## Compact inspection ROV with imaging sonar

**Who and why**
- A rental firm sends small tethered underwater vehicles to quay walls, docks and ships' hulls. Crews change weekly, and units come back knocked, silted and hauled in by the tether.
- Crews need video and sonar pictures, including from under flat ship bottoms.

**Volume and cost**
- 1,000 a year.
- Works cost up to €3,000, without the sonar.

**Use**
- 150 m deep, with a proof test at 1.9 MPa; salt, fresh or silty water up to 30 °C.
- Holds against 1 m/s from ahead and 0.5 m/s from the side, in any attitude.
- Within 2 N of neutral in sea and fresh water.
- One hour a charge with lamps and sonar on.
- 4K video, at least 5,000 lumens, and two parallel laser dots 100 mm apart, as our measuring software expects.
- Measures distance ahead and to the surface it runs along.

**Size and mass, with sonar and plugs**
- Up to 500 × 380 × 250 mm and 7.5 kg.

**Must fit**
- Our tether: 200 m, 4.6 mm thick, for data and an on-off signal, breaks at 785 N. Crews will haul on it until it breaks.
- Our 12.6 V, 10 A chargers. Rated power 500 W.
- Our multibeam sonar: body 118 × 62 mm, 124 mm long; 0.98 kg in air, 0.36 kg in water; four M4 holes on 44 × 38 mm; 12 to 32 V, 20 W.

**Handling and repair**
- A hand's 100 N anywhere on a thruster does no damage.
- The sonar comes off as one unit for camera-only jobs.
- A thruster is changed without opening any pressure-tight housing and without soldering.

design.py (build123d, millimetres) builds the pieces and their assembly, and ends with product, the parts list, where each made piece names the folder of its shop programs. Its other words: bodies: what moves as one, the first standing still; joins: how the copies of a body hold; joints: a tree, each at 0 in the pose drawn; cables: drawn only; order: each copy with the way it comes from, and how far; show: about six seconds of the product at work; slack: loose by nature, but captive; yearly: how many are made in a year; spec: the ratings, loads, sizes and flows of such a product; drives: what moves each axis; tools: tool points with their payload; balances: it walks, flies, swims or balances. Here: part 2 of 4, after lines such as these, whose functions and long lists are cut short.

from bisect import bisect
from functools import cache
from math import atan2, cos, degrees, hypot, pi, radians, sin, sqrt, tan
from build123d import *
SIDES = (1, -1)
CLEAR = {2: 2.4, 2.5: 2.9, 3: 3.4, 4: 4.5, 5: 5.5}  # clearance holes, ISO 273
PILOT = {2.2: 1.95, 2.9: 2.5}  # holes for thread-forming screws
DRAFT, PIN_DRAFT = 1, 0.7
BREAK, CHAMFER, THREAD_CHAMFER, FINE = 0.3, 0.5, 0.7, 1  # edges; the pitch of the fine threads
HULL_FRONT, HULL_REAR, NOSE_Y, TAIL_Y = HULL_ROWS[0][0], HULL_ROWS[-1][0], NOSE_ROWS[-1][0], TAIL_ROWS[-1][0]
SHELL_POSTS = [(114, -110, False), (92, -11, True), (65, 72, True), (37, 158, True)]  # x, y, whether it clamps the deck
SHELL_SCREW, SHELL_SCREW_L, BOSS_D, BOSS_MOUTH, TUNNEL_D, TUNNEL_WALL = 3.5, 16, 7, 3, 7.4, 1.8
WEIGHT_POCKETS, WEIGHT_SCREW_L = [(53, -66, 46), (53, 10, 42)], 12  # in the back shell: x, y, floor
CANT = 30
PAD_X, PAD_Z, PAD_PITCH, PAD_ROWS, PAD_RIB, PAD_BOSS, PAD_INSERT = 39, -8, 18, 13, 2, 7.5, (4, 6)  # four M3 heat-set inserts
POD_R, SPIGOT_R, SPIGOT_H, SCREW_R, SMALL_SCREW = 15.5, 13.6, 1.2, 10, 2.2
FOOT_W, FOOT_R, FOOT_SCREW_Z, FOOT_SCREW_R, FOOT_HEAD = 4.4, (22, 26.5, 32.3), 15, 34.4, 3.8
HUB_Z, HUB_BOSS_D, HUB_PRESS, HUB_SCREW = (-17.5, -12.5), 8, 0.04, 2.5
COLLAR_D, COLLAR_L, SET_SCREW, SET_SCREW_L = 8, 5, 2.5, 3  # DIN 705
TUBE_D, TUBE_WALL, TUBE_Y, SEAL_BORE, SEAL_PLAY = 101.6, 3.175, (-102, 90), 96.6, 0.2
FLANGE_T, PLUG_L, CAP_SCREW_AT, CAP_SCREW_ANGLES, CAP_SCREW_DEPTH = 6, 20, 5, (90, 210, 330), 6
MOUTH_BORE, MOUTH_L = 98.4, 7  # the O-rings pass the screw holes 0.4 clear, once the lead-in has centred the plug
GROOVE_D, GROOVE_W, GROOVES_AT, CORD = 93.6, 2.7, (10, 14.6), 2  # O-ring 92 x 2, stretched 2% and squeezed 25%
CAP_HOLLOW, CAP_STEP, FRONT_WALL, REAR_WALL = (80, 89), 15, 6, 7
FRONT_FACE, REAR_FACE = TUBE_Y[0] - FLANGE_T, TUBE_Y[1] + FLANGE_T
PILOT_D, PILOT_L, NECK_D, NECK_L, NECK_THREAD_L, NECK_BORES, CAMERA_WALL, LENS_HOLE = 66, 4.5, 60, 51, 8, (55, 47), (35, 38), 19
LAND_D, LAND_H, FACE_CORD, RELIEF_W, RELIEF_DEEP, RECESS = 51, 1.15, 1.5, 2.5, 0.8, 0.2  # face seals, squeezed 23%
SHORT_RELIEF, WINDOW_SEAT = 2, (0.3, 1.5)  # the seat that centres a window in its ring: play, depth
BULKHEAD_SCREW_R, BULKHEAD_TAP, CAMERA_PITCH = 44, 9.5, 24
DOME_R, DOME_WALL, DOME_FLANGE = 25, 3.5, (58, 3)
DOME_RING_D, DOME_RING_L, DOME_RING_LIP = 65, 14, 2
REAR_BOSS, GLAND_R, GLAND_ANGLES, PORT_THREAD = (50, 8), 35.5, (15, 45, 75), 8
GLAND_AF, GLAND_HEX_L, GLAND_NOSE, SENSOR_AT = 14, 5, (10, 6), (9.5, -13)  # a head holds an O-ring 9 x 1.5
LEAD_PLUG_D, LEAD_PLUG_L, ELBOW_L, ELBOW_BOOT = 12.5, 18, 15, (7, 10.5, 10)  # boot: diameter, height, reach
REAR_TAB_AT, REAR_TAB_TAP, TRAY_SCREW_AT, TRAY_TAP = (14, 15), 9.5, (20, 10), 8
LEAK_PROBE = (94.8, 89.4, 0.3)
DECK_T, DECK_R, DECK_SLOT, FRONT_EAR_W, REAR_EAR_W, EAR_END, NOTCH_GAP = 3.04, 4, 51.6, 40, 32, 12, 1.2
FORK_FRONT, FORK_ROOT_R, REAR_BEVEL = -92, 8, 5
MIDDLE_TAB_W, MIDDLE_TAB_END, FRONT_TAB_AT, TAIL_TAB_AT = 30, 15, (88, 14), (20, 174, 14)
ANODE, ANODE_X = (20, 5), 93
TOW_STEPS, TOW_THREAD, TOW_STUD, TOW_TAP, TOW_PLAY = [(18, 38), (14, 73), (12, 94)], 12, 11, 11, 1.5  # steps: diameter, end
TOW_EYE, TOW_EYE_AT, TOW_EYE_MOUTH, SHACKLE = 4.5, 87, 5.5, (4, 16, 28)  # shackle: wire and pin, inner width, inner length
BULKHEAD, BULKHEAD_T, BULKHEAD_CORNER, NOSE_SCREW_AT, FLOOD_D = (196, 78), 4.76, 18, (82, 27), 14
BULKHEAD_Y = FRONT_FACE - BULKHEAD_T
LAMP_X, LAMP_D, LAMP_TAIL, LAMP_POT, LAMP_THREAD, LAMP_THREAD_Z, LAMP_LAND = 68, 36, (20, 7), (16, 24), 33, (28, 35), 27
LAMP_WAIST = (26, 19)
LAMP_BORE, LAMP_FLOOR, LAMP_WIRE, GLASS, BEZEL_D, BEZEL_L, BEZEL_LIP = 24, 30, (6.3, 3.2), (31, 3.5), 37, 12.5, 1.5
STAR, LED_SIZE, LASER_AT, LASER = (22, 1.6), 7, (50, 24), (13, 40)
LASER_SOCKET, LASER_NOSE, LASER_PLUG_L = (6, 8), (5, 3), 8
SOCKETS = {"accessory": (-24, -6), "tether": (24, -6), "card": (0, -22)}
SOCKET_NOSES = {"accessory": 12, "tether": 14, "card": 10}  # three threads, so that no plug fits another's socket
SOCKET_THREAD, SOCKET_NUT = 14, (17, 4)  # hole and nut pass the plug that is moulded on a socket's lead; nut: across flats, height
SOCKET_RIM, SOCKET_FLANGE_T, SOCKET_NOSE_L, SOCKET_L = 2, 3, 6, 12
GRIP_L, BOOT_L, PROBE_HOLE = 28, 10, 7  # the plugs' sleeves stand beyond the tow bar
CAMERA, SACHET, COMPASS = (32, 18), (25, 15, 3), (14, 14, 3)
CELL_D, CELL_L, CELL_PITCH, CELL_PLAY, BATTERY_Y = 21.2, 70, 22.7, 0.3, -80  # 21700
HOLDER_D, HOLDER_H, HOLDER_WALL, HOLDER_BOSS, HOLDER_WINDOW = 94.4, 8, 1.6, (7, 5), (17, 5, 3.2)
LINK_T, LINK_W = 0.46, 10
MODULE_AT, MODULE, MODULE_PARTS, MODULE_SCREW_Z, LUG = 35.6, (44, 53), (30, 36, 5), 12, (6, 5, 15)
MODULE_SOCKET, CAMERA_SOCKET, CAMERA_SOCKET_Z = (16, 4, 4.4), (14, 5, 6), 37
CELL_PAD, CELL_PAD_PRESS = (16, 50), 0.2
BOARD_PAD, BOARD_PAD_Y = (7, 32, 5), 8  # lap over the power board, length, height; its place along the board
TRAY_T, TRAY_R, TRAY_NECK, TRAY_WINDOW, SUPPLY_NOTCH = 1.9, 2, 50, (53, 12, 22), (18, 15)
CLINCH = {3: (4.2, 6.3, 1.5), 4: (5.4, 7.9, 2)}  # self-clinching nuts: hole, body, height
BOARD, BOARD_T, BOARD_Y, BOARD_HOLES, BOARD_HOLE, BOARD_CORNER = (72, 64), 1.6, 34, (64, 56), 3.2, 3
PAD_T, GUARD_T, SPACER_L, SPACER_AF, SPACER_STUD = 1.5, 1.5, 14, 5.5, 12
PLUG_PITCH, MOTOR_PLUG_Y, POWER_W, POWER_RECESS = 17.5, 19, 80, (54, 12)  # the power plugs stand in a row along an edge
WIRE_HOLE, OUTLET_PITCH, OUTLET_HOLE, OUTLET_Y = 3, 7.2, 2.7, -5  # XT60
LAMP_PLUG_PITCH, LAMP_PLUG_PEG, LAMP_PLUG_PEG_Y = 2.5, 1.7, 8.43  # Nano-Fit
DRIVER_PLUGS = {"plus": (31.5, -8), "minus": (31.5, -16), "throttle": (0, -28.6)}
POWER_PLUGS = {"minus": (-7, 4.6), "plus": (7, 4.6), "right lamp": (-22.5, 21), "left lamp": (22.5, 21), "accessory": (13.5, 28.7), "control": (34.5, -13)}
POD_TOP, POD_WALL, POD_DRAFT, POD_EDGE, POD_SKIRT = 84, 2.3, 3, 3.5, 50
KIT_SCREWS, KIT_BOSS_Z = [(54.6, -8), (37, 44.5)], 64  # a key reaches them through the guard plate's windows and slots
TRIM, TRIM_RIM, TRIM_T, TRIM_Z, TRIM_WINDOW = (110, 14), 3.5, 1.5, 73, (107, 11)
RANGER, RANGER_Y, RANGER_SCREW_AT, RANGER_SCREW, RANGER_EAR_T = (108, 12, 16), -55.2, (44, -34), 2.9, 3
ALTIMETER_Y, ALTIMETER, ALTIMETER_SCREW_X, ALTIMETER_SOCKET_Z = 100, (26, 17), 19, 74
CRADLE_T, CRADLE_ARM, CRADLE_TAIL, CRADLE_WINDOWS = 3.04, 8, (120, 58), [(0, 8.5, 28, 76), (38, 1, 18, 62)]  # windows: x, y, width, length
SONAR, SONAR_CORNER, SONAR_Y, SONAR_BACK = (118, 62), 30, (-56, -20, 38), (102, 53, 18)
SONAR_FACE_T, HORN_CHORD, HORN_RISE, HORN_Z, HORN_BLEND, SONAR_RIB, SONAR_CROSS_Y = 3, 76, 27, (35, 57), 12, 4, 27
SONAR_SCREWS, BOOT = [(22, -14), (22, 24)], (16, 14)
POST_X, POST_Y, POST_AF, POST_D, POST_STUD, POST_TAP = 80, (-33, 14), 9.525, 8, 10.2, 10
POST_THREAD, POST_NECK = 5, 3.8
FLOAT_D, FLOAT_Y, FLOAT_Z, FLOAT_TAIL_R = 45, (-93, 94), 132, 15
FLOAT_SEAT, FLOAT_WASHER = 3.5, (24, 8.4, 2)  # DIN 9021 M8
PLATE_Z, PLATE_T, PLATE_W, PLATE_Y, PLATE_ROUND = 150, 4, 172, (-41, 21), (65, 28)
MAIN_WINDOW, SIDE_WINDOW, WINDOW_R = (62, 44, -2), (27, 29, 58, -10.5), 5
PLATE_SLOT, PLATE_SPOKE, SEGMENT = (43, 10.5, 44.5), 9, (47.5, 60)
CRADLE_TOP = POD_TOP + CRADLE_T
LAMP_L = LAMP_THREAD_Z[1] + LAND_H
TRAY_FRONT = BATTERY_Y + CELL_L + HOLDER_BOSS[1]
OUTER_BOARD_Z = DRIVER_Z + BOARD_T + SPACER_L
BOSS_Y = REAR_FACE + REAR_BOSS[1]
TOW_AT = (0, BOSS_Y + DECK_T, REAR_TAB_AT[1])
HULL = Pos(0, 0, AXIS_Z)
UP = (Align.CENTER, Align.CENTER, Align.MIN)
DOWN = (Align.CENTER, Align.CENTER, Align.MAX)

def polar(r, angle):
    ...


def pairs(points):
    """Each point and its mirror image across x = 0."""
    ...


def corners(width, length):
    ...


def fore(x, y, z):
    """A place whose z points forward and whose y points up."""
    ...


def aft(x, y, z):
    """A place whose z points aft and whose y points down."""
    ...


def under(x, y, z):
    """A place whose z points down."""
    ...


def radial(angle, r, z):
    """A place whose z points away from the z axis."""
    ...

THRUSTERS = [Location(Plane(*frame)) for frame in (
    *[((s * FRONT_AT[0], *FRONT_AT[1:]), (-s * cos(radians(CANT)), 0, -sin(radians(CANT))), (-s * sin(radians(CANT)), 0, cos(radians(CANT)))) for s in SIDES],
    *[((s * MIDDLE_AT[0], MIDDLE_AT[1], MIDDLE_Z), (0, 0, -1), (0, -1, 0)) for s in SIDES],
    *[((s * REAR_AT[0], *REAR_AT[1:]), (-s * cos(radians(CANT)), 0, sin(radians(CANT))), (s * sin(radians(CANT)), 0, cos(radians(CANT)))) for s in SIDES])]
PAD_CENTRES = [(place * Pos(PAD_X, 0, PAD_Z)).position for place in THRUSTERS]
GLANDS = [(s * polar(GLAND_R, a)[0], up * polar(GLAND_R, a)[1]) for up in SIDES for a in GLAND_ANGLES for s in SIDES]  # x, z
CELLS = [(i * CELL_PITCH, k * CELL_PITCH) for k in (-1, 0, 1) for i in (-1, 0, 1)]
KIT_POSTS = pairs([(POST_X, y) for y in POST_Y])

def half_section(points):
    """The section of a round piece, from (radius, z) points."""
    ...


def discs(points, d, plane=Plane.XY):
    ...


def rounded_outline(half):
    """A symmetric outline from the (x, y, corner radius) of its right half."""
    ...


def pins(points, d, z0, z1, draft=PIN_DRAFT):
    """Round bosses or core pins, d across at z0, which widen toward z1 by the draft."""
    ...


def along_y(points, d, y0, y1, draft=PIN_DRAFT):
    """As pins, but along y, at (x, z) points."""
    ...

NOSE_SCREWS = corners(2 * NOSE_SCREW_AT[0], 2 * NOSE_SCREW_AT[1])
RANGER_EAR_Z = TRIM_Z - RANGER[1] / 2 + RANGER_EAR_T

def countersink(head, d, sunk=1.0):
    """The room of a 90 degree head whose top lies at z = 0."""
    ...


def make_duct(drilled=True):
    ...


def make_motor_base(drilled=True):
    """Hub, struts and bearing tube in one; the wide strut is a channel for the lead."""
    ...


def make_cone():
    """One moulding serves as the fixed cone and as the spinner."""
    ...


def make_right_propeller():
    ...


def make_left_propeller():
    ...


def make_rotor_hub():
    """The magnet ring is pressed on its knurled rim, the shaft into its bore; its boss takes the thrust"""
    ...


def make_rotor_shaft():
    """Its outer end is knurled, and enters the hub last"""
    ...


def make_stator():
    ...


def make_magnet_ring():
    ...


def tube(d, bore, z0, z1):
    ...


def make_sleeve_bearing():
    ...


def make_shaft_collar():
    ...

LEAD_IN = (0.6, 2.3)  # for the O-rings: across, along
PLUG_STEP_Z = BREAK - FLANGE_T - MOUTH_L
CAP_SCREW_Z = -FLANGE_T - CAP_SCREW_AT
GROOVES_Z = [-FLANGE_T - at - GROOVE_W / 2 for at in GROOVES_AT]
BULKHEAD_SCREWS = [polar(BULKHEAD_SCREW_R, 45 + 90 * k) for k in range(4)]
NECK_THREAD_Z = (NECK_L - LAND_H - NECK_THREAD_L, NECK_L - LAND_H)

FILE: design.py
def cap_plug(wall, bevel):
    """Flange and plug with two O-ring grooves, from the rim round to the inner face."""
    r, step, plug, end = TUBE_D / 2, (MOUTH_BORE - SEAL_PLAY) / 2, (SEAL_BORE - SEAL_PLAY) / 2, -FLANGE_T - PLUG_L
    with BuildPart() as cap:
        revolve(half_section([(0, 0), (r - bevel, 0), (r, -bevel), (r, -FLANGE_T), (step, -FLANGE_T), (step, PLUG_STEP_Z), (plug, PLUG_STEP_Z - LEAD_IN[1]),
                              (plug, end + LEAD_IN[1]), (plug - LEAD_IN[0], end), (CAP_HOLLOW[1] / 2, end),
                              (CAP_HOLLOW[1] / 2, -CAP_STEP), (CAP_HOLLOW[0] / 2, -CAP_STEP), (CAP_HOLLOW[0] / 2, -wall), (0, -wall)]), Axis.Z)
        add([tube(TUBE_D, GROOVE_D, z - GROOVE_W / 2, z + GROOVE_W / 2) for z in GROOVES_Z], mode=Mode.SUBTRACT)
        add([radial(angle, step, CAP_SCREW_Z) * pins([(0, 0)], 3, 1, -CAP_SCREW_DEPTH, 0)[0] for angle in CAP_SCREW_ANGLES], mode=Mode.SUBTRACT)
    return cap.part


def make_front_cap():
    """Its neck holds the camera on an inner wall, and the dome on a land behind a face seal."""
    neck, (thread0, thread1) = NECK_D / 2, NECK_THREAD_Z
    with BuildPart() as cap:
        add(cap_plug(FRONT_WALL, CHAMFER))
        revolve(half_section([(0, 0), (PILOT_D / 2, 0), (PILOT_D / 2, PILOT_L - CHAMFER), (PILOT_D / 2 - CHAMFER, PILOT_L), (neck, PILOT_L),
                              (neck, thread1 - THREAD_CHAMFER), (neck - THREAD_CHAMFER, thread1), (LAND_D / 2, thread1), (LAND_D / 2, NECK_L), (0, NECK_L)]), Axis.Z)
        add(tube(PILOT_D, NECK_D - 2 * RELIEF_DEEP, thread0 - RELIEF_W, thread0), mode=Mode.SUBTRACT)
        add(pins([(0, 0)], NECK_BORES[0], -FRONT_WALL, CAMERA_WALL[0], 0), mode=Mode.SUBTRACT)
        add(pins([(0, 0)], NECK_BORES[1], CAMERA_WALL[1], NECK_L, 0), mode=Mode.SUBTRACT)
        add(pins([(0, 0)], LENS_HOLE, *CAMERA_WALL, 0), mode=Mode.SUBTRACT)
        add(pins(corners(CAMERA_PITCH, CAMERA_PITCH), CLEAR[2], *CAMERA_WALL, 0), mode=Mode.SUBTRACT)
        add(pins(BULKHEAD_SCREWS, 4, 0, -BULKHEAD_TAP, 0), mode=Mode.SUBTRACT)
    return cap.part


REAR_PORTS = [(x, -z) for x, z in (*GLANDS, *pairs([SENSOR_AT]))]
REAR_TAB_HOLES = [(x, -z) for x, z in pairs([REAR_TAB_AT])]
TRAY_HOLES = [(x, -z) for x, z in pairs([TRAY_SCREW_AT])]
TOW_HOLE = (0, -TOW_AT[2])


def make_rear_cap():
    """Twelve ports for sealed sockets round a boss that takes the deck, the tow bar, the relief valve and the depth sensor."""
    boss, height = REAR_BOSS[0] / 2, REAR_BOSS[1]
    with BuildPart() as cap:
        add(cap_plug(REAR_WALL, REAR_BEVEL))
        revolve(half_section([(0, 0), (boss, 0), (boss, height - CHAMFER), (boss - CHAMFER, height), (0, height)]), Axis.Z)
        add(pins(REAR_PORTS, PORT_THREAD, height, -REAR_WALL, 0), mode=Mode.SUBTRACT)
        add(pins(REAR_TAB_HOLES, 4, height, height - REAR_TAB_TAP, 0), mode=Mode.SUBTRACT)
        add(pins([TOW_HOLE], TOW_THREAD, height, height - TOW_TAP, 0), mode=Mode.SUBTRACT)
        add(pins(TRAY_HOLES, 3, -REAR_WALL, TRAY_TAP - REAR_WALL, 0), mode=Mode.SUBTRACT)
    return cap.part


def tow_profile():
    """(radius, z) from the tip to the shoulder."""
    (d0, end0), (d1, end1), (d2, end2) = TOW_STEPS
    return [(d2 / 2 - 1, end2), (d2 / 2, end2 - 1), (d2 / 2, end1 + d1 - d2), (d1 / 2, end1), (d1 / 2, end0 + d0 - d1), (d0 / 2, end0), (d0 / 2, 0)]


TOW_EYE_MOUTHS = [radial(angle, TOW_STEPS[-1][0] / 2, TOW_EYE_AT) for angle in (0, 180)]


def make_tow_bar():
    """It clamps the deck's tab on the rear cap, and takes the tether's pull from any side. Under a hard pull across it, the tube beds in the foam, which spares the deck"""
    stud = TOW_THREAD / 2
    with BuildPart() as bar:
        revolve(half_section([(0, TOW_STEPS[-1][1]), *tow_profile(), (stud, 0), (stud, THREAD_CHAMFER - TOW_STUD), (stud - THREAD_CHAMFER, -TOW_STUD), (0, -TOW_STUD)]), Axis.Z)
        add(tube(TOW_THREAD + 1, TOW_THREAD - 2 * RELIEF_DEEP, -SHORT_RELIEF, 0), mode=Mode.SUBTRACT)
        extrude(discs([(0, TOW_EYE_AT)], TOW_EYE, Plane.YZ), TOW_THREAD, both=True, mode=Mode.SUBTRACT)
        add([place * countersink(TOW_EYE_MOUTH, TOW_EYE) for place in TOW_EYE_MOUTHS], mode=Mode.SUBTRACT)
    return bar.part


def make_dome():
    flange, t, inner = DOME_FLANGE[0] / 2, DOME_FLANGE[1], DOME_R - DOME_WALL
    with BuildPart() as dome:
        with BuildSketch(Plane.XZ):
            with BuildLine():
                Polyline((inner, t), (inner + 0.1, 0), (flange, 0), (flange - 0.1, t), (DOME_R, t))
                RadiusArc((DOME_R, t), (0, t + DOME_R), -DOME_R)
                Line((0, t + DOME_R), (0, t + inner))
                RadiusArc((0, t + inner), (inner, t), inner)
            make_face()
        revolve(axis=Axis.Z)
    return dome.part


def retaining_ring(d, length, lip, thread, opening, window):
    """A threaded ring whose lip bears at z = 0. Its seat centres the window over the O-ring."""
    seat, depth = (window + WINDOW_SEAT[0]) / 2, WINDOW_SEAT[1]
    with BuildPart() as ring:
        revolve(half_section([(opening / 2, 0), (opening / 2, lip - CHAMFER), (opening / 2 + CHAMFER, lip), (d / 2 - CHAMFER, lip), (d / 2, lip - CHAMFER), (d / 2, lip - length),
                              (thread / 2, lip - length), (thread / 2, -depth - RELIEF_W), (thread / 2 + RECESS, -depth - RELIEF_W), (thread / 2 + RECESS, -depth),
                              (seat, -depth), (seat, 0)]), Axis.Z)
    return ring.part


def make_dome_ring():
    return retaining_ring(DOME_RING_D, DOME_RING_L, DOME_RING_LIP, NECK_D, LAND_D, DOME_FLANGE[0])


def make_lamp_bezel():
    return retaining_ring(BEZEL_D, BEZEL_L, BEZEL_LIP, LAMP_THREAD, LAMP_LAND, GLASS[0])


def make_lamp_body():
    """The leads are potted in its tail; the water cools the LED through its floor"""
    (tail, tail_l), (thread0, thread1), r, thread, waist = LAMP_TAIL, LAMP_THREAD_Z, LAMP_D / 2, LAMP_THREAD / 2, LAMP_WAIST[0] / 2
    with BuildPart() as body:
        revolve(half_section([(0, -tail_l), (tail / 2 - THREAD_CHAMFER, -tail_l), (tail / 2, THREAD_CHAMFER - tail_l), (tail / 2, 0), (waist - BREAK, 0), (waist, BREAK),
                              (waist, LAMP_WAIST[1]), (r, LAMP_WAIST[1] + r - waist), (r, thread0 - RELIEF_W), (thread, thread0 - RELIEF_W), (thread, thread1 - THREAD_CHAMFER),
                              (thread - THREAD_CHAMFER, thread1), (LAMP_LAND / 2, thread1), (LAMP_LAND / 2, LAMP_L), (0, LAMP_L)]), Axis.Z)
        add(tube(LAMP_D, LAMP_THREAD - 2 * RELIEF_DEEP, thread0 - RELIEF_W, thread0), mode=Mode.SUBTRACT)
        add(tube(LAMP_D, tail - 2 * RELIEF_DEEP, -SHORT_RELIEF, 0), mode=Mode.SUBTRACT)
        add(pins([(0, 0)], LAMP_BORE, LAMP_FLOOR, LAMP_L, 0), mode=Mode.SUBTRACT)
        add(pins([(0, 0)], LAMP_POT[0], -tail_l, LAMP_POT[1], 0), mode=Mode.SUBTRACT)
        add(pins([(LAMP_WIRE[0], 0)], LAMP_WIRE[1], LAMP_POT[1], LAMP_FLOOR, 0), mode=Mode.SUBTRACT)
    return body.part


REFLECTOR_D, REFLECTOR_H, REFLECTOR_BORES = LAMP_BORE - 0.2, LAMP_L - LAMP_FLOOR - STAR[1] - 0.05, (17, 22)


def make_reflector():
    """Shut in between the LED's board and the glass"""
    r, (throat, mouth) = REFLECTOR_D / 2, REFLECTOR_BORES
    with BuildPart() as reflector:
        revolve(half_section([(throat / 2, 0), (r, 0), (r, REFLECTOR_H), (mouth / 2, REFLECTOR_H)]), Axis.Z)
    return reflector.part


# ================================================================ Sheet pieces
class Flange:
    """A bent tab. Its outer face passes through `at`, the middle of its holes; it leaves the sheet along `way`, and bends up for a positive angle."""

    def __init__(self, at, way, angle, width, end, holes, hole_d, t=DECK_T, r=DECK_R, rows=(0,), corner=3):
        self.way, self.angle, self.width, self.holes, self.hole_d, self.t, self.r = Vector(*way, 0), angle, width, holes, hole_d, t, r
        self.at, turn = Vector(at), radians(abs(angle))
        slant, setback = (abs(self.at.Z) + t / 2) / sin(turn), (r + t) * tan(turn / 2)
        self.root = Vector(self.at.X, self.at.Y, 0) - self.way * (slant * cos(turn) + setback)
        self.rows, self.leg, self.corner = [slant - setback + row for row in rows], slant - setback + end, corner

    def leg_plan(self):
        with BuildSketch() as leg:
            Rectangle(self.leg, self.width, align=(Align.MIN, Align.CENTER))
            fillet(leg.vertices().group_by(Axis.X)[-1], self.corner)
            with Locations(*[(row, y) for row in self.rows for y in self.holes]):
                Circle(self.hole_d / 2, mode=Mode.SUBTRACT)
        return leg.sketch

    def solid(self):
        up, turn, t = (1 if self.angle > 0 else -1), abs(self.angle), self.t
        with BuildPart() as tab:
            with BuildSketch(Plane.YZ):
                Rectangle(self.width, t)
            revolve(axis=Axis((0, 0, self.r + t / 2), (0, -1, 0)), revolution_arc=turn)
            extrude(Pos(0, 0, self.r + t / 2) * Rot(0, -turn, 0) * Pos(0, 0, -self.r - t) * self.leg_plan(), t)
        return Location(Plane(self.root, self.way, (0, 0, up))) * tab.solid()


PAD_HOLES, EAR_ROWS = (-PAD_PITCH / 2, PAD_PITCH / 2), (-PAD_ROWS / 2, PAD_ROWS / 2)
ANODES = pairs([(ANODE_X, PAD_CENTRES[2].Y)])
DECK_FLANGES = [
    *[Flange((s * FRONT_TAB_AT[0], FRONT_FACE, FRONT_TAB_AT[1]), (0, -1), 90, 16, 7, [0], CLINCH[4][0]) for s in SIDES],
    *[Flange((s * TAIL_TAB_AT[0], *TAIL_TAB_AT[1:]), (0, 1), 90, 14, 5.5, [0], CLINCH[3][0]) for s in SIDES],
    Flange((0, BOSS_Y, REAR_TAB_AT[1]), (0, -1), 90, 40, 9.5, [-REAR_TAB_AT[0], REAR_TAB_AT[0]], CLEAR[4], corner=9),
    *[Flange(PAD_CENTRES[k], (s, 0), 90 - CANT, REAR_EAR_W, EAR_END, PAD_HOLES, CLEAR[3], rows=EAR_ROWS) for k, s in ((4, 1), (5, -1))],
    *[Flange(PAD_CENTRES[k], (s, 0), CANT - 90, FRONT_EAR_W, EAR_END, PAD_HOLES, CLEAR[3], rows=EAR_ROWS, corner=6) for k, s in ((0, 1), (1, -1))]]
TOW_CLEAR = TOW_THREAD + 0.5


def deck_plan():
    """A fork round the pressure tube"""
    front, tail, cap, rear_ear, front_ear = (DECK_FLANGES[k] for k in (0, 2, 4, 5, 7))
    (tab_x, tab_y, _), tab = tuple(PAD_CENTRES[2]), MIDDLE_TAB_W / 2
    (front0, front1), (rear0, rear1) = ((ear.root.Y - ear.width / 2, ear.root.Y + ear.width / 2) for ear in (front_ear, rear_ear))
    heads_y, relief = REAR_FACE + GLAND_HEX_L + 1, cap.width / 2 + DECK_T + 0.5
    half = [(cap.width / 2, cap.root.Y, 0), (cap.width / 2, cap.root.Y + 2, 1.5), (relief, cap.root.Y + 2, 1.5), (relief, BOSS_Y + 1, 1.5),
            (REAR_BOSS[0] / 2 + 2, BOSS_Y + 1, 2), (REAR_BOSS[0] / 2 + 6, heads_y, 2), (DECK_SLOT, heads_y, FORK_ROOT_R), (DECK_SLOT, FORK_FRONT, 3),
            (front.root.X - front.width / 2, FORK_FRONT, 6), (front.root.X - front.width / 2, front.root.Y, 0), (front.root.X + front.width / 2, front.root.Y, 0),
            (front.root.X + front.width / 2, -96, 3), (81, -84, 2), (81, front0, 2), (front_ear.root.X, front0, 0), (front_ear.root.X, front1, 0),
            (81, front1, 2), (81, -36, 2), (106, -17, 4), (78, 9, 10), (76, tab_y - tab, 2), (tab_x + MIDDLE_TAB_END, tab_y - tab, 5), (tab_x + MIDDLE_TAB_END, tab_y + tab, 5),
            (73, tab_y + tab, 2), (70, 76, 20), (63.5, 96, 20), (54, 114.5, 3), (38, 114.5, 1.5), (38, rear0, 1.5), (rear_ear.root.X, rear0, 0), (rear_ear.root.X, rear1, 0),
            (38.6, rear1, 1.5), (38.6, rear1 + 3.5, 1.5), (42.5, rear1 + 3.5, 2), (42.5, 163, 3), (tail.root.X + tail.width / 2, 164.5, 1.5), (tail.root.X + tail.width / 2, tail.root.Y, 0), (tail.root.X - tail.width / 2, tail.root.Y, 0),
            (tail.root.X - tail.width / 2, tail.root.Y - 3, 2)]
    with BuildSketch() as plan:
        add(rounded_outline(half))
        with Locations(*pairs([(tab_x + x, tab_y + y) for x, y in corners(PAD_PITCH, PAD_ROWS)])):
            Circle(CLEAR[3] / 2, mode=Mode.SUBTRACT)
        with Locations(*pairs([(x, y) for x, y, on_deck in SHELL_POSTS if on_deck])):
            Circle(SHELL_SCREW / 2 + 0.2, mode=Mode.SUBTRACT)
        with Locations(*ANODES):
            Circle(CLINCH[4][0] / 2, mode=Mode.SUBTRACT)
        with Locations(*pairs([(15, 140)])):
            SlotOverall(32, 16, rotation=90, mode=Mode.SUBTRACT)  # flood openings, which also pass a lead's plug
    return plan.sketch


def make_deck():
    with BuildPart() as deck:
        extrude(deck_plan(), DECK_T / 2, both=True)
        add([flange.solid() for flange in DECK_FLANGES])
        add(along_y([TOW_AT[::2]], TOW_CLEAR, BOSS_Y, TOW_AT[1], 0), mode=Mode.SUBTRACT)
    return deck.part


BULKHEAD_TAPS = [(x, z, d) for d, points in ((LAMP_TAIL[0], [(LAMP_X, 0)]), (PORT_THREAD, [LASER_AT])) for x, z in pairs(points)]


def bulkhead_plan():
    w, h = BULKHEAD[0] / 2, BULKHEAD[1] / 2
    with BuildSketch() as plan:
        add(rounded_outline([(w - BULKHEAD_CORNER, -h, 8), (w, BULKHEAD_CORNER - h, 8), (w, h - BULKHEAD_CORNER, 8), (w - BULKHEAD_CORNER, h, 8)]))
        for points, d in (([(0, 0)], PILOT_D + 0.4), (BULKHEAD_SCREWS + pairs([FRONT_TAB_AT]), CLEAR[4]), (NOSE_SCREWS, SHELL_SCREW + 0.5), (pairs([(LASER_AT[0], -LASER_AT[1])]), FLOOD_D)):
            with Locations(*points):
                Circle(d / 2, mode=Mode.SUBTRACT)
    return plan.sketch


def make_bulkhead():
    """Ties the deck's fork to the front cap, and carries lamps, lasers and nose"""
    with BuildPart() as bulkhead:
        extrude(bulkhead_plan(), BULKHEAD_T)
        for x, y, d in BULKHEAD_TAPS:
            extrude(discs([(x, y)], d), BULKHEAD_T, mode=Mode.SUBTRACT)
    return bulkhead.part


TRAY_FLANGES = [Flange((0, TRAY_FRONT, -CELL_PITCH / 2), (0, -1), -90, TRAY_NECK - 12, 6, [-CELL_PITCH / 2, CELL_PITCH / 2], CLINCH[3][0], TRAY_T, TRAY_R),
                Flange((0, REAR_FACE - REAR_WALL, TRAY_SCREW_AT[1]), (0, 1), 90, TRAY_NECK, 4.5, [-TRAY_SCREW_AT[0], TRAY_SCREW_AT[0]], CLEAR[3], TRAY_T, TRAY_R)]
SUPPLY_Y = (DRIVER_PLUGS["plus"][1] + DRIVER_PLUGS["minus"][1]) / 2
STACK = [(x, BOARD_Y + y) for x, y in corners(*BOARD_HOLES)]


def tray_plan():
    (front, rear), w, y0, y1 = TRAY_FLANGES, BOARD[0] / 2 + 1, BOARD_Y - BOARD[1] / 2 - 0.5, BOARD_Y + BOARD[1] / 2 + 5
    with BuildSketch() as plan:
        add(rounded_outline([(front.width / 2, front.root.Y, 0), (front.width / 2, y0, 1.5), (w, y0, 3), (w, y1, 4), (rear.width / 2, y1 + 5, 4), (rear.width / 2, rear.root.Y, 0)]))
        with Locations(*STACK):
            Circle(CLEAR[3] / 2, mode=Mode.SUBTRACT)
        with Locations((0, BOARD_Y + TRAY_WINDOW[2])):
            RectangleRounded(*TRAY_WINDOW[:2], 2, mode=Mode.SUBTRACT)  # room for the leads of the drivers' plugs
        with Locations(*pairs([(w, BOARD_Y + SUPPLY_Y)])):
            RectangleRounded(*SUPPLY_NOTCH, 2, mode=Mode.SUBTRACT)  # and for the ends of their supply wires
    return plan.sketch


def make_tray():
    """Carries battery and boards, and leads the drivers' heat into the rear cap"""
    with BuildPart() as tray:
        extrude(tray_plan(), TRAY_T / 2, both=True)
        add([flange.solid() for flange in TRAY_FLANGES])
    return tray.part


def board_plan(width=BOARD[0]):
    with BuildSketch() as plan:
        RectangleRounded(width, BOARD[1], BOARD_CORNER)
        with Locations(*corners(*BOARD_HOLES)):
            Circle(BOARD_HOLE / 2, mode=Mode.SUBTRACT)
    return plan.sketch


def power_board_plan():
    """Its front edge is set back, to leave room for the mating plugs."""
    with BuildSketch() as plan:
        add(board_plan(POWER_W))
        with Locations((0, -BOARD[1] / 2)):
            RectangleRounded(POWER_RECESS[0], 2 * POWER_RECESS[1], 1, mode=Mode.SUBTRACT)
    return plan.sketch


def bare_board(plan, *holes):
    """holes: (points, diameter) for wires, thick pins and pegs."""
    with BuildPart() as board:
        extrude(plan, BOARD_T)
        for points, d in holes:
            extrude(discs(points, d), BOARD_T, mode=Mode.SUBTRACT)
    return board.part


def make_driver_board():
    return bare_board(board_plan(), ([DRIVER_PLUGS["plus"], DRIVER_PLUGS["minus"]], WIRE_HOLE))


def make_power_board():
    x, y = POWER_PLUGS["left lamp"]
    return bare_board(power_board_plan(), (pairs([(PLUG_PITCH + s * OUTLET_PITCH / 2, OUTLET_Y) for s in SIDES]), OUTLET_HOLE),
                      (pairs([(x + s * LAMP_PLUG_PITCH / 2, y + LAMP_PLUG_PEG_Y) for s in SIDES]), LAMP_PLUG_PEG))


def make_control_board():
    return bare_board(board_plan())


def thermal_pad_plan():
    with BuildSketch() as plan:
        Rectangle(BOARD[0] + 2, BOARD[1] + 2)
        with Locations((0, BOARD[1] / 2)):
            Rectangle(TRAY_WINDOW[0] - 3, BOARD[1] - 2 * TRAY_WINDOW[2] + TRAY_WINDOW[1], mode=Mode.SUBTRACT)
        with Locations((BOARD[0] / 2 + 1, SUPPLY_Y)):
            Rectangle(*SUPPLY_NOTCH, mode=Mode.SUBTRACT)
        fillet(plan.vertices(), 2)
        with Locations(*corners(*BOARD_HOLES)):
            Circle(BOARD_HOLE / 2, mode=Mode.SUBTRACT)
    return plan.sketch


def make_thermal_pad():
    with BuildPart() as pad:
        extrude(thermal_pad_plan(), PAD_T)
    return pad.part


def pin_guard_plan():
    with BuildSketch() as plan:
        RectangleRounded(TRAY_WINDOW[0] - 0.4, TRAY_WINDOW[1] - 0.4, 2)
    return plan.sketch


def make_pin_guard():
    """It lies in the tray's window, shut in by the pads, between the pins of the two driver boards"""
    with BuildPart() as guard:
        extrude(pin_guard_plan(), GUARD_T)
    return guard.part


# ================================================================ Battery
MODULE_ANGLES = (0, 180, 270)


LUG_SCREWS = [Rot(0, 0, angle) * Pos(0, CELL_PITCH / 2) * radial(0, MODULE_AT, MODULE_SCREW_Z) for angle in (0, 90, 180, 270)]
MODULE_HOLES = corners(CELL_PITCH, CELL_L - 2 * MODULE_SCREW_Z)


def make_cell_holder(drilled=True):
    """Nine sockets on a web, inside a rim that rides in the tube. The modules are screwed to its lugs, and their leads pass its windows."""
    rim, socket, half = HOLDER_D / 2, (CELL_D + CELL_PLAY) / 2, CELL_PITCH / 2
    with BuildPart() as holder:
        Cylinder(rim, HOLDER_WALL, align=UP)
        lean = (HOLDER_H - HOLDER_WALL) * tan(radians(DRAFT))
        revolve(half_section([(rim - HOLDER_WALL, HOLDER_WALL), (rim, HOLDER_WALL), (rim - lean, HOLDER_H), (rim - HOLDER_WALL + lean, HOLDER_H)]), Axis.Z)
        with BuildSketch(Plane.XY.offset(HOLDER_WALL)) as sockets:
            with Locations(*CELLS):
                Circle(socket + HOLDER_WALL)
            Rectangle(2 * CELL_PITCH, 2 * CELL_PITCH)
            fillet([v for v in sockets.vertices() if abs(min(abs(v.X), abs(v.Y)) - half) < 0.01], 1)
        extrude(amount=HOLDER_H - HOLDER_WALL, taper=DRAFT)
        with BuildSketch(Plane.XY.offset(HOLDER_WALL)):
            with PolarLocations(0, len(LUG_SCREWS)), Locations((MODULE_AT + (HOLDER_H - HOLDER_WALL) * tan(radians(PIN_DRAFT)), half)):
                Rectangle(*LUG[:2], align=(Align.MAX, Align.CENTER))
        extrude(amount=LUG[2] - HOLDER_WALL, taper=PIN_DRAFT)
        add(pins(pairs([(half, -half)]), HOLDER_BOSS[0], -HOLDER_BOSS[1], 0, DRAFT))
        add(pins(CELLS, 2 * socket, 0, HOLDER_H), mode=Mode.SUBTRACT)
        add(pins(corners(CELL_PITCH, CELL_PITCH), HOLDER_BOSS[0], HOLDER_WALL, HOLDER_H), mode=Mode.SUBTRACT)
        add(pins(pairs([(half, half)]), HOLDER_BOSS[0], 0, HOLDER_WALL, 0), mode=Mode.SUBTRACT)
        add(pins(pairs([(half, -half)]), CLEAR[3], -HOLDER_BOSS[1], HOLDER_WALL), mode=Mode.SUBTRACT)
        with BuildSketch():
            with PolarLocations(rim - HOLDER_WALL - HOLDER_WINDOW[2], 4):
                SlotOverall(*HOLDER_WINDOW[:2], rotation=90)
        extrude(amount=HOLDER_WALL, mode=Mode.SUBTRACT)
        if drilled:
            add([place * pins([(0, 0)], PILOT[SMALL_SCREW], 1, -LUG[0] - 1, 0)[0] for place in LUG_SCREWS], mode=Mode.SUBTRACT)
    return holder.part


CORNER_CELL_R = CELL_PITCH * sqrt(2)


def cell_pad_seat():
    return Solid.make_cylinder(CELL_D / 2, CELL_L, Plane((CORNER_CELL_R, 0, -CELL_L / 2)))


def make_cell_pad():
    """Soft filled silicone, 3 W/m K, that leads a corner cell's heat into the tube's wall. The copper links bring it the other cells' heat."""
    with BuildPart() as pad:
        with BuildSketch(Plane.YZ.offset(CORNER_CELL_R)):
            Rectangle(*CELL_PAD)
        extrude(amount=CELL_D, taper=DRAFT)
        Cylinder(SEAL_BORE / 2 + CELL_PAD_PRESS, CELL_L, mode=Mode.INTERSECT)
        add(cell_pad_seat(), mode=Mode.SUBTRACT)
    return pad.part

def make_board_pad():
    """The cell pad's silicone, which leads the power board's heat into the tube's wall. A rebate sets it on the board's edge, under a lamp's regulator"""
    lap, length, height = BOARD_PAD
    with BuildPart() as pad:
        with BuildSketch(Plane.XY.offset(OUTER_BOARD_Z - height)):
            with Locations((POWER_W / 2 - lap, 0)):
                Rectangle(SEAL_BORE / 2, length, align=(Align.MIN, Align.CENTER))
        extrude(amount=height + BOARD_T, taper=DRAFT)
        Cylinder(SEAL_BORE / 2 + CELL_PAD_PRESS, BOARD[1], rotation=(90, 0, 0), mode=Mode.INTERSECT)
        with BuildSketch(Plane.XY.offset(OUTER_BOARD_Z)):
            Rectangle(POWER_W, BOARD[1])
        extrude(amount=BOARD_T, taper=-DRAFT, mode=Mode.SUBTRACT)
    return pad.part


def link_plan(rows):
    """Strips that join the three cells of a row, and one row to the next."""
    length = 2 * CELL_PITCH + LINK_W
    with BuildSketch() as plan:
        RectangleRounded(length, (rows - 1) * CELL_PITCH + LINK_W, 2)
        if rows > 1:
            with GridLocations(CELL_PITCH, 0, 2, 1):
                RectangleRounded(CELL_PITCH - LINK_W, CELL_PITCH - LINK_W, 2, mode=Mode.SUBTRACT)
    return plan.sketch


def make_series_link():
    with BuildPart() as link:
        extrude(link_plan(2), LINK_T)
    return link.part


def make_end_link():
    with BuildPart() as link:
        extrude(link_plan(1), LINK_T)
    return link.part


# ================================================================ Sonar kit
def cradle_plan():
    x, (y0, y1), (tail_w, tail_y) = POST_X + CRADLE_ARM, POST_Y, CRADLE_TAIL
    with BuildSketch() as plan:
        add(rounded_outline([(x, y0 - CRADLE_ARM, 7), (x, y0 + CRADLE_ARM, 7), (x - 14, y0 + CRADLE_ARM, 5), (x - 14, y1 - CRADLE_ARM, 5), (x, y1 - CRADLE_ARM, 7), (x, y1 + CRADLE_ARM, 7),
                             (tail_w / 2, y1 + CRADLE_ARM, 8), (tail_w / 2, tail_y, 8)]))
        with Locations(*KIT_POSTS, *pairs(KIT_SCREWS), *pairs(SONAR_SCREWS)):
            Circle(CLEAR[4] / 2, mode=Mode.SUBTRACT)
        for *centre, width, length in CRADLE_WINDOWS:
            with Locations(*pairs([centre])):
                RectangleRounded(width, length, 6, mode=Mode.SUBTRACT)
    return plan.sketch


def make_cradle():
    with BuildPart() as cradle:
        extrude(cradle_plan(), CRADLE_T)
    return cradle.part


POST_SEAT, POST_SHOULDER = FLOAT_Z - FLOAT_D / 2 + FLOAT_SEAT - FLOAT_WASHER[2] - CRADLE_TOP, PLATE_Z - CRADLE_TOP


def make_post():
    """A hexagon foot carries the float on a wide washer; the plate is clamped on the shoulder."""
    top, r, stud = POST_SHOULDER + POST_STUD, POST_D / 2, POST_THREAD / 2
    with BuildPart() as post:
        with BuildSketch():
            RegularPolygon(POST_AF / 2, 6, major_radius=False)
        extrude(amount=POST_SEAT)
        revolve(half_section([(0, POST_SEAT), (r, POST_SEAT), (r, POST_SHOULDER), (stud, POST_SHOULDER), (stud, top - THREAD_CHAMFER), (stud - THREAD_CHAMFER, top), (0, top)]), Axis.Z)
        add(tube(POST_D, POST_NECK, POST_SHOULDER, POST_SHOULDER + SHORT_RELIEF), mode=Mode.SUBTRACT)
        add(pins([(0, 0)], 4, 0, POST_TAP, 0), mode=Mode.SUBTRACT)
    return post.part


def make_float():
    r, (y0, y1) = FLOAT_D / 2, FLOAT_Y
    with BuildPart() as body:
        with BuildSketch() as outline:
            with Locations((0, y0)):
                Rectangle(r, y1 - y0, align=(Align.MIN, Align.MIN))
            fillet(outline.vertices().sort_by_distance((r, y1, 0))[0], FLOAT_TAIL_R)
            fillet(outline.vertices().sort_by_distance((r, y0, 0))[0], r - 0.5)
        revolve(axis=Axis.Y)
        with BuildSketch(Plane.XY.offset(PLATE_Z - FLOAT_Z)):  # the flat on which the guard plate lies
            with Locations((0, sum(PLATE_Y) / 2)):
                Rectangle(FLOAT_D, PLATE_Y[1] - PLATE_Y[0] + 1)
        extrude(amount=r, taper=-5, mode=Mode.SUBTRACT)
        holes = [(0, y) for y in POST_Y]
        add([*pins(holes, POST_D + 0.2, 0, r), *pins(holes, POST_D + 0.2, 0, -r)], mode=Mode.SUBTRACT)
        add(pins(holes, FLOAT_WASHER[0] + 0.6, FLOAT_SEAT - r, -r - 1, 5), mode=Mode.SUBTRACT)
    return body.part


def guard_plan():
    (y0, y1), (round_r, round_y), (reach, slot_w, slot_y) = PLATE_Y, PLATE_ROUND, PLATE_SLOT
    with BuildSketch() as openings:
        with Locations((0, round_y)):
            Circle(SEGMENT[0])
        with Locations((0, SEGMENT[1])):
            Rectangle(PLATE_W, PLATE_W, align=(Align.CENTER, Align.MAX), mode=Mode.SUBTRACT)
        with Locations((0, slot_y)):
            SlotOverall(2 * reach, slot_w)
        Rectangle(PLATE_SPOKE, 2 * PLATE_W, mode=Mode.SUBTRACT)
        fillet([v for v in openings.vertices() if abs(v.X) < PLATE_SPOKE or abs(v.Y - SEGMENT[1]) < 0.01], 1.6)
    with BuildSketch() as plan:
        add(rounded_outline([(PLATE_W / 2, y0, 3), (PLATE_W / 2, y1, 3), (round_r, y1, 2), (round_r, round_y, 0)]))
        with Locations((0, round_y)):
            Circle(round_r)
        add(openings.sketch, mode=Mode.SUBTRACT)
        with Locations((0, MAIN_WINDOW[2])):
            RectangleRounded(*MAIN_WINDOW[:2], WINDOW_R, mode=Mode.SUBTRACT)
        with Locations(*pairs([SIDE_WINDOW[2:]])):
            RectangleRounded(*SIDE_WINDOW[:2], WINDOW_R, mode=Mode.SUBTRACT)
        with Locations(*KIT_POSTS):
            Circle(5.3 / 2, mode=Mode.SUBTRACT)
    return plan.sketch


def make_guard_plate():
    with BuildPart() as plate:
        extrude(guard_plan(), PLATE_T)
    return plate.part


def sonar_section(y, width, height, corner, lift=0.0):
    with BuildSketch(Plane.XZ.offset(-y)) as section:
        with Locations((0, lift)):
            RectangleRounded(width, height, corner, align=(Align.CENTER, Align.MIN))
    return section.sketch


def make_sonar_housing():
    with BuildPart() as housing:
        extrude(sonar_section(SONAR_Y[1], *SONAR, SONAR_CORNER), SONAR_Y[1] - SONAR_Y[0])
        chamfer(housing.edges().group_by(Axis.Y)[-1], 1.5)
    return housing.part


def make_sonar_face():
    """The horn flows into the plate at both its ends."""
    front, half, rim = SONAR_Y[0] - SONAR_FACE_T, HORN_CHORD / 2, 1.5
    outline = (SONAR[0] - 2 * rim, SONAR[1] - 2 * rim, SONAR_CORNER - rim, rim)
    with BuildPart() as horn:
        with BuildSketch(Plane.XY.offset(HORN_Z[0])) as plan:
            with BuildLine():
                ThreePointArc((-half, front + BREAK), (0, front - HORN_RISE), (half, front + BREAK))
                Polyline((half, front + BREAK), (SONAR[0], front + BREAK), (SONAR[0], SONAR_Y[1]), (-SONAR[0], SONAR_Y[1]), (-SONAR[0], front + BREAK), (-half, front + BREAK))
            make_face()
            fillet(plan.vertices().filter_by_position(Axis.X, -half - 1, half + 1), HORN_BLEND)
        extrude(amount=HORN_Z[1] - HORN_Z[0])
        fillet([edge for edge in horn.edges().filter_by(Plane.XY) if edge.center().Y < SONAR_Y[0]], 3)
        extrude(sonar_section(SONAR_Y[0] - 1, SONAR[0] - 4 * rim, SONAR[1] - 4 * rim, SONAR_CORNER - 2 * rim, 2 * rim), 2 * HORN_RISE, mode=Mode.INTERSECT)
    with BuildPart() as face:
        extrude(sonar_section(SONAR_Y[0], *outline), SONAR_FACE_T)
        fillet(face.edges().group_by(Axis.Y)[0], 2)
        add(horn.part)
    return face.part


def make_sonar_back():
    y0, y1 = SONAR_Y[1:]
    with BuildPart() as back:
        extrude(sonar_section(y1, *SONAR_BACK), y1 - y0)
        fillet(back.edges().group_by(Axis.Y)[-1], 3)
        extrude(discs([(0, SONAR_BACK[1])], 2 * SONAR_RIB, Plane.XZ.offset(-y0)), y0 - SONAR_CROSS_Y - SONAR_RIB)
        extrude(discs([(SONAR_CROSS_Y, SONAR_BACK[1])], SONAR_RIB, Plane.YZ), SONAR_BACK[0] / 2 - SONAR_BACK[2], both=True)
        extrude(discs([(0, SONAR[1] / 2)], BOOT[0], Plane.XZ.offset(-y1)), -BOOT[1])  # the cable's moulded boot
        add(pins(pairs(SONAR_SCREWS), 4, 0, 8, 0), mode=Mode.SUBTRACT)
    return back.part


# ================================================================ Bought units
def make_forward_ranger():
    w, h, depth = RANGER
    with BuildPart() as ranger:
        with BuildSketch(Plane.XZ.offset(-RANGER_Y)):
            with Locations((0, TRIM_Z)):
                SlotOverall(w, h)
        extrude(amount=-depth)
        with BuildSketch(Plane.XY.offset(RANGER_EAR_Z)):
            with Locations(*pairs([RANGER_SCREW_AT])):
                RectangleRounded(8, 14, 2)
                Circle(CLEAR[3] / 2, mode=Mode.SUBTRACT)
        extrude(amount=-RANGER_EAR_T)
    return ranger.part


def make_altimeter():
    with BuildPart() as ranger:
        with Locations((0, ALTIMETER_Y, POD_TOP)):
            Cylinder(ALTIMETER[0] / 2, ALTIMETER[1], align=DOWN)
        with BuildSketch(Plane.XY.offset(RANGER_EAR_Z)):
            with Locations((0, ALTIMETER_Y)):
                SlotCenterToCenter(2 * ALTIMETER_SCREW_X, 8)
            with Locations(*pairs([(ALTIMETER_SCREW_X, ALTIMETER_Y)])):
                Circle(CLEAR[3] / 2, mode=Mode.SUBTRACT)
        extrude(amount=-RANGER_EAR_T)
        extrude(discs([(0, ALTIMETER_SOCKET_Z)], GLAND_NOSE[0], Plane.XZ.offset(-ALTIMETER_Y)), -ALTIMETER[0] / 2 - GLAND_NOSE[1])  # its socket
    return ranger.part


def make_camera():
    """It bears on the wall at z = 0; the lens looks along z."""
    with BuildPart() as camera:
        with BuildSketch():
            RectangleRounded(CAMERA[0], CAMERA[0], 3)
        extrude(amount=-CAMERA[1])
        revolve(half_section([(0, 0), (7, 0), (7, 14), (9, 16), (9, 22), (7, 22), (4, 23.5), (0, 24)]), Axis.Z)
        add(pins(corners(CAMERA_PITCH, CAMERA_PITCH), 2, 0, -5, 0), mode=Mode.SUBTRACT)
    return camera.part


def keyed_socket(width, height, depth):
    """A shroud that opens along z, with a key slot in one wall."""
    with BuildPart() as socket:
        Box(width, height, depth, align=UP)
        with BuildSketch(Plane.XY.offset(depth)):
            Rectangle(width - 1.6, height - 1.6)
            with Locations((width / 4, height / 2)):
                Rectangle(1.2, 2)
        extrude(amount=1 - depth, mode=Mode.SUBTRACT)
    return socket.part


def make_module():
    """A board between the two cell holders, with its parts on the outer side and a socket toward each end."""
    width, depth, height = MODULE_SOCKET
    with BuildPart() as module:
        Box(*MODULE, BOARD_T, align=UP)
        extrude(discs(MODULE_HOLES, CLEAR[HUB_SCREW]), BOARD_T, mode=Mode.SUBTRACT)
        with Locations((0, 0, BOARD_T)):
            Box(*MODULE_PARTS, align=UP)
        with PolarLocations(0, 2):
            add(fore(0, -MODULE_PARTS[1] / 2, BOARD_T + height / 2) * keyed_socket(width, height, depth))
    return module.part


def make_compass():
    with BuildPart() as compass:
        Box(*COMPASS[:2], 1, align=UP)
        Box(COMPASS[0] / 2, COMPASS[1] / 2, COMPASS[2], align=UP)
    return compass.part


def make_desiccant():
    with BuildPart() as sachet:
        Box(*SACHET, align=UP)
        fillet(sachet.edges().group_by(Axis.Z)[-1], 2)
    return sachet.part


def make_led():
    with BuildPart() as led:
        Cylinder(STAR[0] / 2, STAR[1], align=UP)
        with Locations((0, 0, STAR[1])):
            Box(LED_SIZE, LED_SIZE, 0.8, align=UP)
            Cylinder(LED_SIZE / 2 - 0.4, 2.5, align=UP)
        extrude(discs([(LAMP_WIRE[0], 0)], LAMP_WIRE[1]), STAR[1], mode=Mode.SUBTRACT)
    return led.part


def make_laser():
    r, length = LASER[0] / 2, LASER[1]
    with BuildPart() as laser:
        revolve(half_section([(0, -BULKHEAD_T), (PORT_THREAD / 2, -BULKHEAD_T), (PORT_THREAD / 2, 0), (r, 0), (r, length - 1), (r - 1, length), (3, length), (3, length - 1), (0, length - 1)]), Axis.Z)
    return laser.part


def port_fitting(thread_l, nose):
    """A hexagon-headed M8 x 1 fitting, with its O-ring in a groove under the head"""
    with BuildPart() as fitting:
        with BuildSketch():
            RegularPolygon(GLAND_AF / 2, 6, major_radius=False)
        extrude(amount=GLAND_HEX_L)
        Cylinder(nose[0] / 2, GLAND_HEX_L + nose[1], align=UP)
        Cylinder(PORT_THREAD / 2, thread_l, align=DOWN)
    return fitting.part


def make_relief_valve():
    """Its poppet lifts at 0.7 bar from inside; a probe in its mouth draws the test vacuum, or lets the housing breathe."""
    with BuildPart() as valve:
        add(port_fitting(REAR_WALL + REAR_BOSS[1], GLAND_NOSE))
        add(pins([(0, 0)], 6, GLAND_HEX_L, GLAND_HEX_L + GLAND_NOSE[1], 0), mode=Mode.SUBTRACT)
        add(pins([(0, 0)], 4, 0, -REAR_WALL - REAR_BOSS[1], 0), mode=Mode.SUBTRACT)
    return valve.part


def socket_body(flange, nose, tail):
    """Each of the three is a (diameter, length); the flange stands on z = 0."""
    with BuildPart() as socket:
        Cylinder(flange[0] / 2, flange[1], align=UP)
        Cylinder(nose[0] / 2, flange[1] + nose[1], align=UP)
        Cylinder(tail[0] / 2, tail[1], align=DOWN)
    return socket.part


def make_socket(name):
    return socket_body((SOCKET_THREAD + 2 * SOCKET_RIM, SOCKET_FLANGE_T), (SOCKET_NOSES[name], SOCKET_NOSE_L), (SOCKET_THREAD, SOCKET_L))


def make_laser_socket():
    with BuildPart() as socket:
        Cylinder(LASER_SOCKET[0] / 2, LASER_SOCKET[1], align=DOWN)
        Cylinder(LASER_NOSE[0] / 2, LASER_NOSE[1], align=UP)
    return socket.part


LASER_SOCKET_AT = (0, (LAMP_POT[0] - LASER_SOCKET[0]) / 2 - 1)


def make_potting():
    with BuildPart() as resin:
        Cylinder(LAMP_POT[0] / 2, LAMP_POT[1] + LAMP_TAIL[1], align=UP)
        extrude(discs([LASER_SOCKET_AT], LASER_SOCKET[0]), LASER_SOCKET[1], mode=Mode.SUBTRACT)
    return resin.part


def plug_body(d, length, nose, boot=0):
    """A keyed plug, whose sleeve screws onto a socket's nose."""
    r, (bore, depth) = d / 2, nose
    end = [(r - 3, length), (3.5, length + boot), (0, length + boot)] if boot else [(0, length)]
    with BuildPart() as plug:
        revolve(half_section([(0, depth), (bore / 2, depth), (bore / 2, 0.2), (r, 0.2), (r, length - 1), (r - 1, length), *end]), Axis.Z)
    return plug.part


def make_plug(name, length=GRIP_L, boot=BOOT_L):
    return plug_body(SOCKET_NOSES[name] + 2 * SOCKET_RIM, length, (SOCKET_NOSES[name], SOCKET_NOSE_L), boot)


def make_elbow_plug():
    """Its lead leaves along x."""
    d, height, reach = ELBOW_BOOT
    with BuildPart() as plug:
        add(plug_body(LEAD_PLUG_D, ELBOW_L, GLAND_NOSE))
        extrude(discs([(0, height)], d, Plane.YZ), reach)
    return plug.part


def make_shackle():
    """Its pin lies along x, and its bow points along z."""
    wire, width, length = SHACKLE
    r, straight = (width + wire) / 2, length + (wire - width) / 2
    with BuildPart() as bow:
        with BuildSketch(Plane.XY.offset(straight)):
            with Locations((r, 0)):
                Circle(wire / 2)
        revolve(axis=Axis((0, 0, straight), (0, -1, 0)), revolution_arc=180)
        extrude(discs(pairs([(r, 0)]), wire), straight)
        with Locations(*[Pos(s * r, 0) * Rot(0, 90, 0) for s in SIDES]):
            Cylinder(wire, wire + 2 * BREAK)
        extrude(discs([(0, 0)], wire, Plane.YZ), width, both=True, mode=Mode.SUBTRACT)
    return bow.part


SHACKLE_SPAN = SHACKLE[1] + 2 * (SHACKLE[0] + BREAK)


def make_shackle_pin():
    wire = SHACKLE[0]
    with BuildPart() as pin:
        Cylinder(wire / 2, SHACKLE_SPAN, align=DOWN)
        Cylinder(wire, wire / 2, align=UP)
        with Locations((0, 0, wire / 2)):
            Box(wire / 2, 1.5 * wire, 2 * wire, align=UP)
    return pin.part


HEADS = {("ISO4762", 2): (3.8, 2), ("ISO4762", 2.5): (4.5, 2.5), ("ISO4762", 3): (5.5, 3), ("ISO4762", 4): (7, 4), ("ISO7380", 3): (5.7, 1.65), ("ISO7380", 4): (7.6, 2.2),
         ("ISO7045", 3): (5.6, 2.4), ("TAPPING", 2.2): (4.2, 1.8), ("TAPPING", 2.9): (5.5, 2.4), ("TAPPING", 3.5): (6.6, 2.9)}


def make_screw(standard, d, length):
    head, height = HEADS[standard, d]
    crown = {"ISO4762": (0.9, 0.9), "ISO7380": (0.2, 0.45)}.get(standard, (0.55, 0.62))
    point = (0.8 * d, 0.2) if standard == "TAPPING" else (0.12 * d, 0.76)
    with BuildPart() as screw:
        revolve(half_section([(0, -length), (point[1] * d / 2, -length), (d / 2, point[0] - length), (d / 2, 0), (head / 2, 0), (head / 2, crown[0] * height), (crown[1] * head / 2, height), (0, height)]), Axis.Z)
        with BuildSketch(Plane.XY.offset(height)):
            if standard in ("ISO4762", "ISO7380"):
                RegularPolygon(0.38 * d if standard == "ISO4762" else 0.32 * d, 6, major_radius=False)
            else:
                Rectangle(head / 2, head / 8)
                Rectangle(head / 8, head / 2)
        extrude(amount=-0.55 * height, mode=Mode.SUBTRACT)
    return screw.part


def make_foot_screw():
    """ISO 7050 ST2.2 x 6.5"""
    r = SMALL_SCREW / 2
    with BuildPart() as screw:
        revolve(half_section([(0, 0), (FOOT_HEAD / 2, 0), (r, r - FOOT_HEAD / 2), (r, -5.3), (0.3, -6.5), (0, -6.5)]), Axis.Z)
        with BuildSketch():
            Rectangle(1.9, 0.5)
            Rectangle(0.5, 1.9)
        extrude(amount=-0.7, mode=Mode.SUBTRACT)
    return screw.part


def make_set_screw():
    with BuildPart() as screw:
        Cylinder(SET_SCREW / 2, SET_SCREW_L, align=DOWN)
        with BuildSketch():
            RegularPolygon(0.65, 6, major_radius=False)
        extrude(amount=-1.2, mode=Mode.SUBTRACT)
    return screw.part


def make_hexagon(af, height, d, stud=0.0, depth=None):
    """A nut, or a spacer with a thread from each end; with a stud in place of the lower one."""
    with BuildPart() as nut:
        with BuildSketch():
            RegularPolygon(af / 2, 6, major_radius=False)
        extrude(amount=height)
        add(pins([(0, 0)], d, height, height - (depth or height), 0), mode=Mode.SUBTRACT)
        if stud:
            Cylinder(d / 2, stud, align=DOWN)
    return nut.part


def make_dome_nut():
    """DIN 1587 M5"""
    with BuildPart() as nut:
        with BuildSketch(Plane.XZ) as crown:
            Rectangle(3.8, 10, align=(Align.MIN, Align.MIN))
            fillet(crown.vertices().sort_by_distance((3.8, 10, 0))[0], 3.6)
        revolve(axis=Axis.Z)
        add(make_hexagon(8, 4, 5))
        add(pins([(0, 0)], 5, 0, 6, 0), mode=Mode.SUBTRACT)
    return nut.part


def make_clinch_nut(d):
    shank, body, height = CLINCH[d]
    with BuildPart() as nut:
        add([tube(body, d, 0, height), tube(shank, d, -0.9, 0)])
    return nut.part


def make_o_ring(bore, cord):
    with BuildPart() as ring:
        Torus((bore + cord) / 2, cord / 2)
    return ring.part


def make_rod(d, length):
    with BuildPart() as rod:
        Cylinder(d / 2, length, align=UP)
    return rod.part


# ================================================================ Places
def on_thrusters(*places):
    return [HULL * thruster * place for thruster in THRUSTERS for place in places]


def on_hull(places):
    return [HULL * place for place in places]


def at(base, points, z=0.0, flip=False):
    """Places at (x, y) points on a base, with z along the base's or against it."""
    return [base * (under if flip else Pos)(x, y, z) for x, y in points]


FRONT_CAP, REAR_CAP, TUBE_AT = HULL * fore(0, FRONT_FACE, 0), HULL * aft(0, REAR_FACE, 0), HULL * fore(0, sum(TUBE_Y) / 2, 0)
LAMPS = on_hull(fore(x, BULKHEAD_Y, 0) for x, in pairs([(LAMP_X,)]))
SOCKET_PLACES = {name: HULL * aft(x, TAIL_Y, z) for name, (x, z) in SOCKETS.items()}
SONAR_AT, TRAY_SIDES = HULL * Pos(0, 0, CRADLE_TOP), on_hull([Pos(0, BOARD_Y, 0), under(0, BOARD_Y, 0)])
BATTERY_FRONT, BATTERY_REAR = HULL * fore(0, BATTERY_Y, 0), HULL * aft(0, BATTERY_Y + CELL_L, 0)
MODULES = on_hull(Location(Plane((MODULE_AT * x, BATTERY_Y + CELL_L / 2, MODULE_AT * z), (z, 0, -x), (x, 0, z))) for x, z in (polar(1, a) for a in MODULE_ANGLES))
BATTERY_SCREWS = pairs([(CELL_PITCH / 2, -CELL_PITCH / 2)])
BOARD_CORNERS = corners(*BOARD_HOLES)
BATTERY_CORNERS = [HULL * fore(0, BATTERY_Y + CELL_L / 2, 0) * Rot(0, 0, 45 + 90 * k) for k in range(4)]
WEIGHT_PLACES = [HULL * under(x, y, -floor) for x, y, floor in pairs(WEIGHT_POCKETS)]
TOW_BAR = HULL * aft(*TOW_AT)
TOW_POINT = TOW_BAR * Pos(0, 0, TOW_EYE_AT)
# The ports are numbered right and left, from the deck outward, first above it and then below. Leads from ahead come in by elbows.
STRAIGHT_PORTS, ELBOW_PORTS = (3, 4, 5, 6, 11, 12), (1, 2, 7, 8, 9, 10)
PORT_PLUGS = {n: REAR_CAP * Pos(x, y, GLAND_HEX_L) * Rot(0, 0, 180 * (x < 0)) for n, (x, y) in enumerate(REAR_PORTS[:len(GLANDS)], 1)}
RANGER_PLUG = HULL * aft(0, ALTIMETER_Y + ALTIMETER[0] / 2, ALTIMETER_SOCKET_Z) * Rot(0, 0, 90)
LASER_SOCKETS = [lamp * under(*LASER_SOCKET_AT, -LAMP_TAIL[1]) for lamp in LAMPS]
HERE = Pos(0, 0, 0)

if __name__ == "__main__":
    duct, motor_base, cone, stator, magnet_ring = make_duct(), make_motor_base(), make_cone(), make_stator(), make_magnet_ring()
    rotor_hub, rotor_shaft, sleeve, collar = make_rotor_hub(), make_rotor_shaft(), make_sleeve_bearing(), make_shaft_collar()
    right_propeller, left_propeller, foot_screw, set_screw = make_right_propeller(), make_left_propeller(), make_foot_screw(), make_set_screw()
    cone_screw, ranger_screw, shell_screw = make_screw("TAPPING", SMALL_SCREW, 9.5), make_screw("TAPPING", RANGER_SCREW, 9.5), make_screw("TAPPING", SHELL_SCREW, SHELL_SCREW_L)
    m2x6, m25x10, m3x8, m3x10 = make_screw("ISO4762", 2, 6), make_screw("ISO4762", HUB_SCREW, 10), make_screw("ISO4762", 3, 8), make_screw("ISO4762", 3, 10)
    m4x10, m4x12, m4x30 = (make_screw("ISO4762", 4, length) for length in (10, 12, 30))
    tube_screw, tail_screw, kit_screw, board_screw = make_screw("ISO7380", 3, 6), make_screw("ISO7380", 3, 20), make_screw("ISO7380", 4, 10), make_screw("ISO7045", 3, 6)
    duct_screw, weight_screw, anode_screw = make_screw("ISO7380", 3, 8), make_screw("ISO7380", 4, WEIGHT_SCREW_L), make_screw("ISO7380", 4, 12)
    cap_seal, lamp_seal, penetrator = make_o_ring(GROOVE_D, CORD), make_o_ring(LAMP_LAND, FACE_CORD), port_fitting(REAR_WALL, GLAND_NOSE)
    lead_plug, elbow_plug = plug_body(LEAD_PLUG_D, LEAD_PLUG_L, GLAND_NOSE), make_elbow_plug()
    laser_socket, laser_plug = make_laser_socket(), plug_body(LASER_SOCKET[0] + 0.5, LASER_PLUG_L, LASER_NOSE)
    lamp_body, lamp_bezel, reflector, led, glass, laser = make_lamp_body(), make_lamp_bezel(), make_reflector(), make_led(), make_rod(*GLASS), make_laser()
    cell, holder, series_link, end_link, cell_pad = make_rod(CELL_D, CELL_L), make_cell_holder(), make_series_link(), make_end_link(), make_cell_pad()
    driver_board, thermal_pad, socket_nut, leak_probe = make_driver_board(), make_thermal_pad(), make_hexagon(*SOCKET_NUT, SOCKET_THREAD), tube(*LEAK_PROBE[:2], 0, LEAK_PROBE[2])
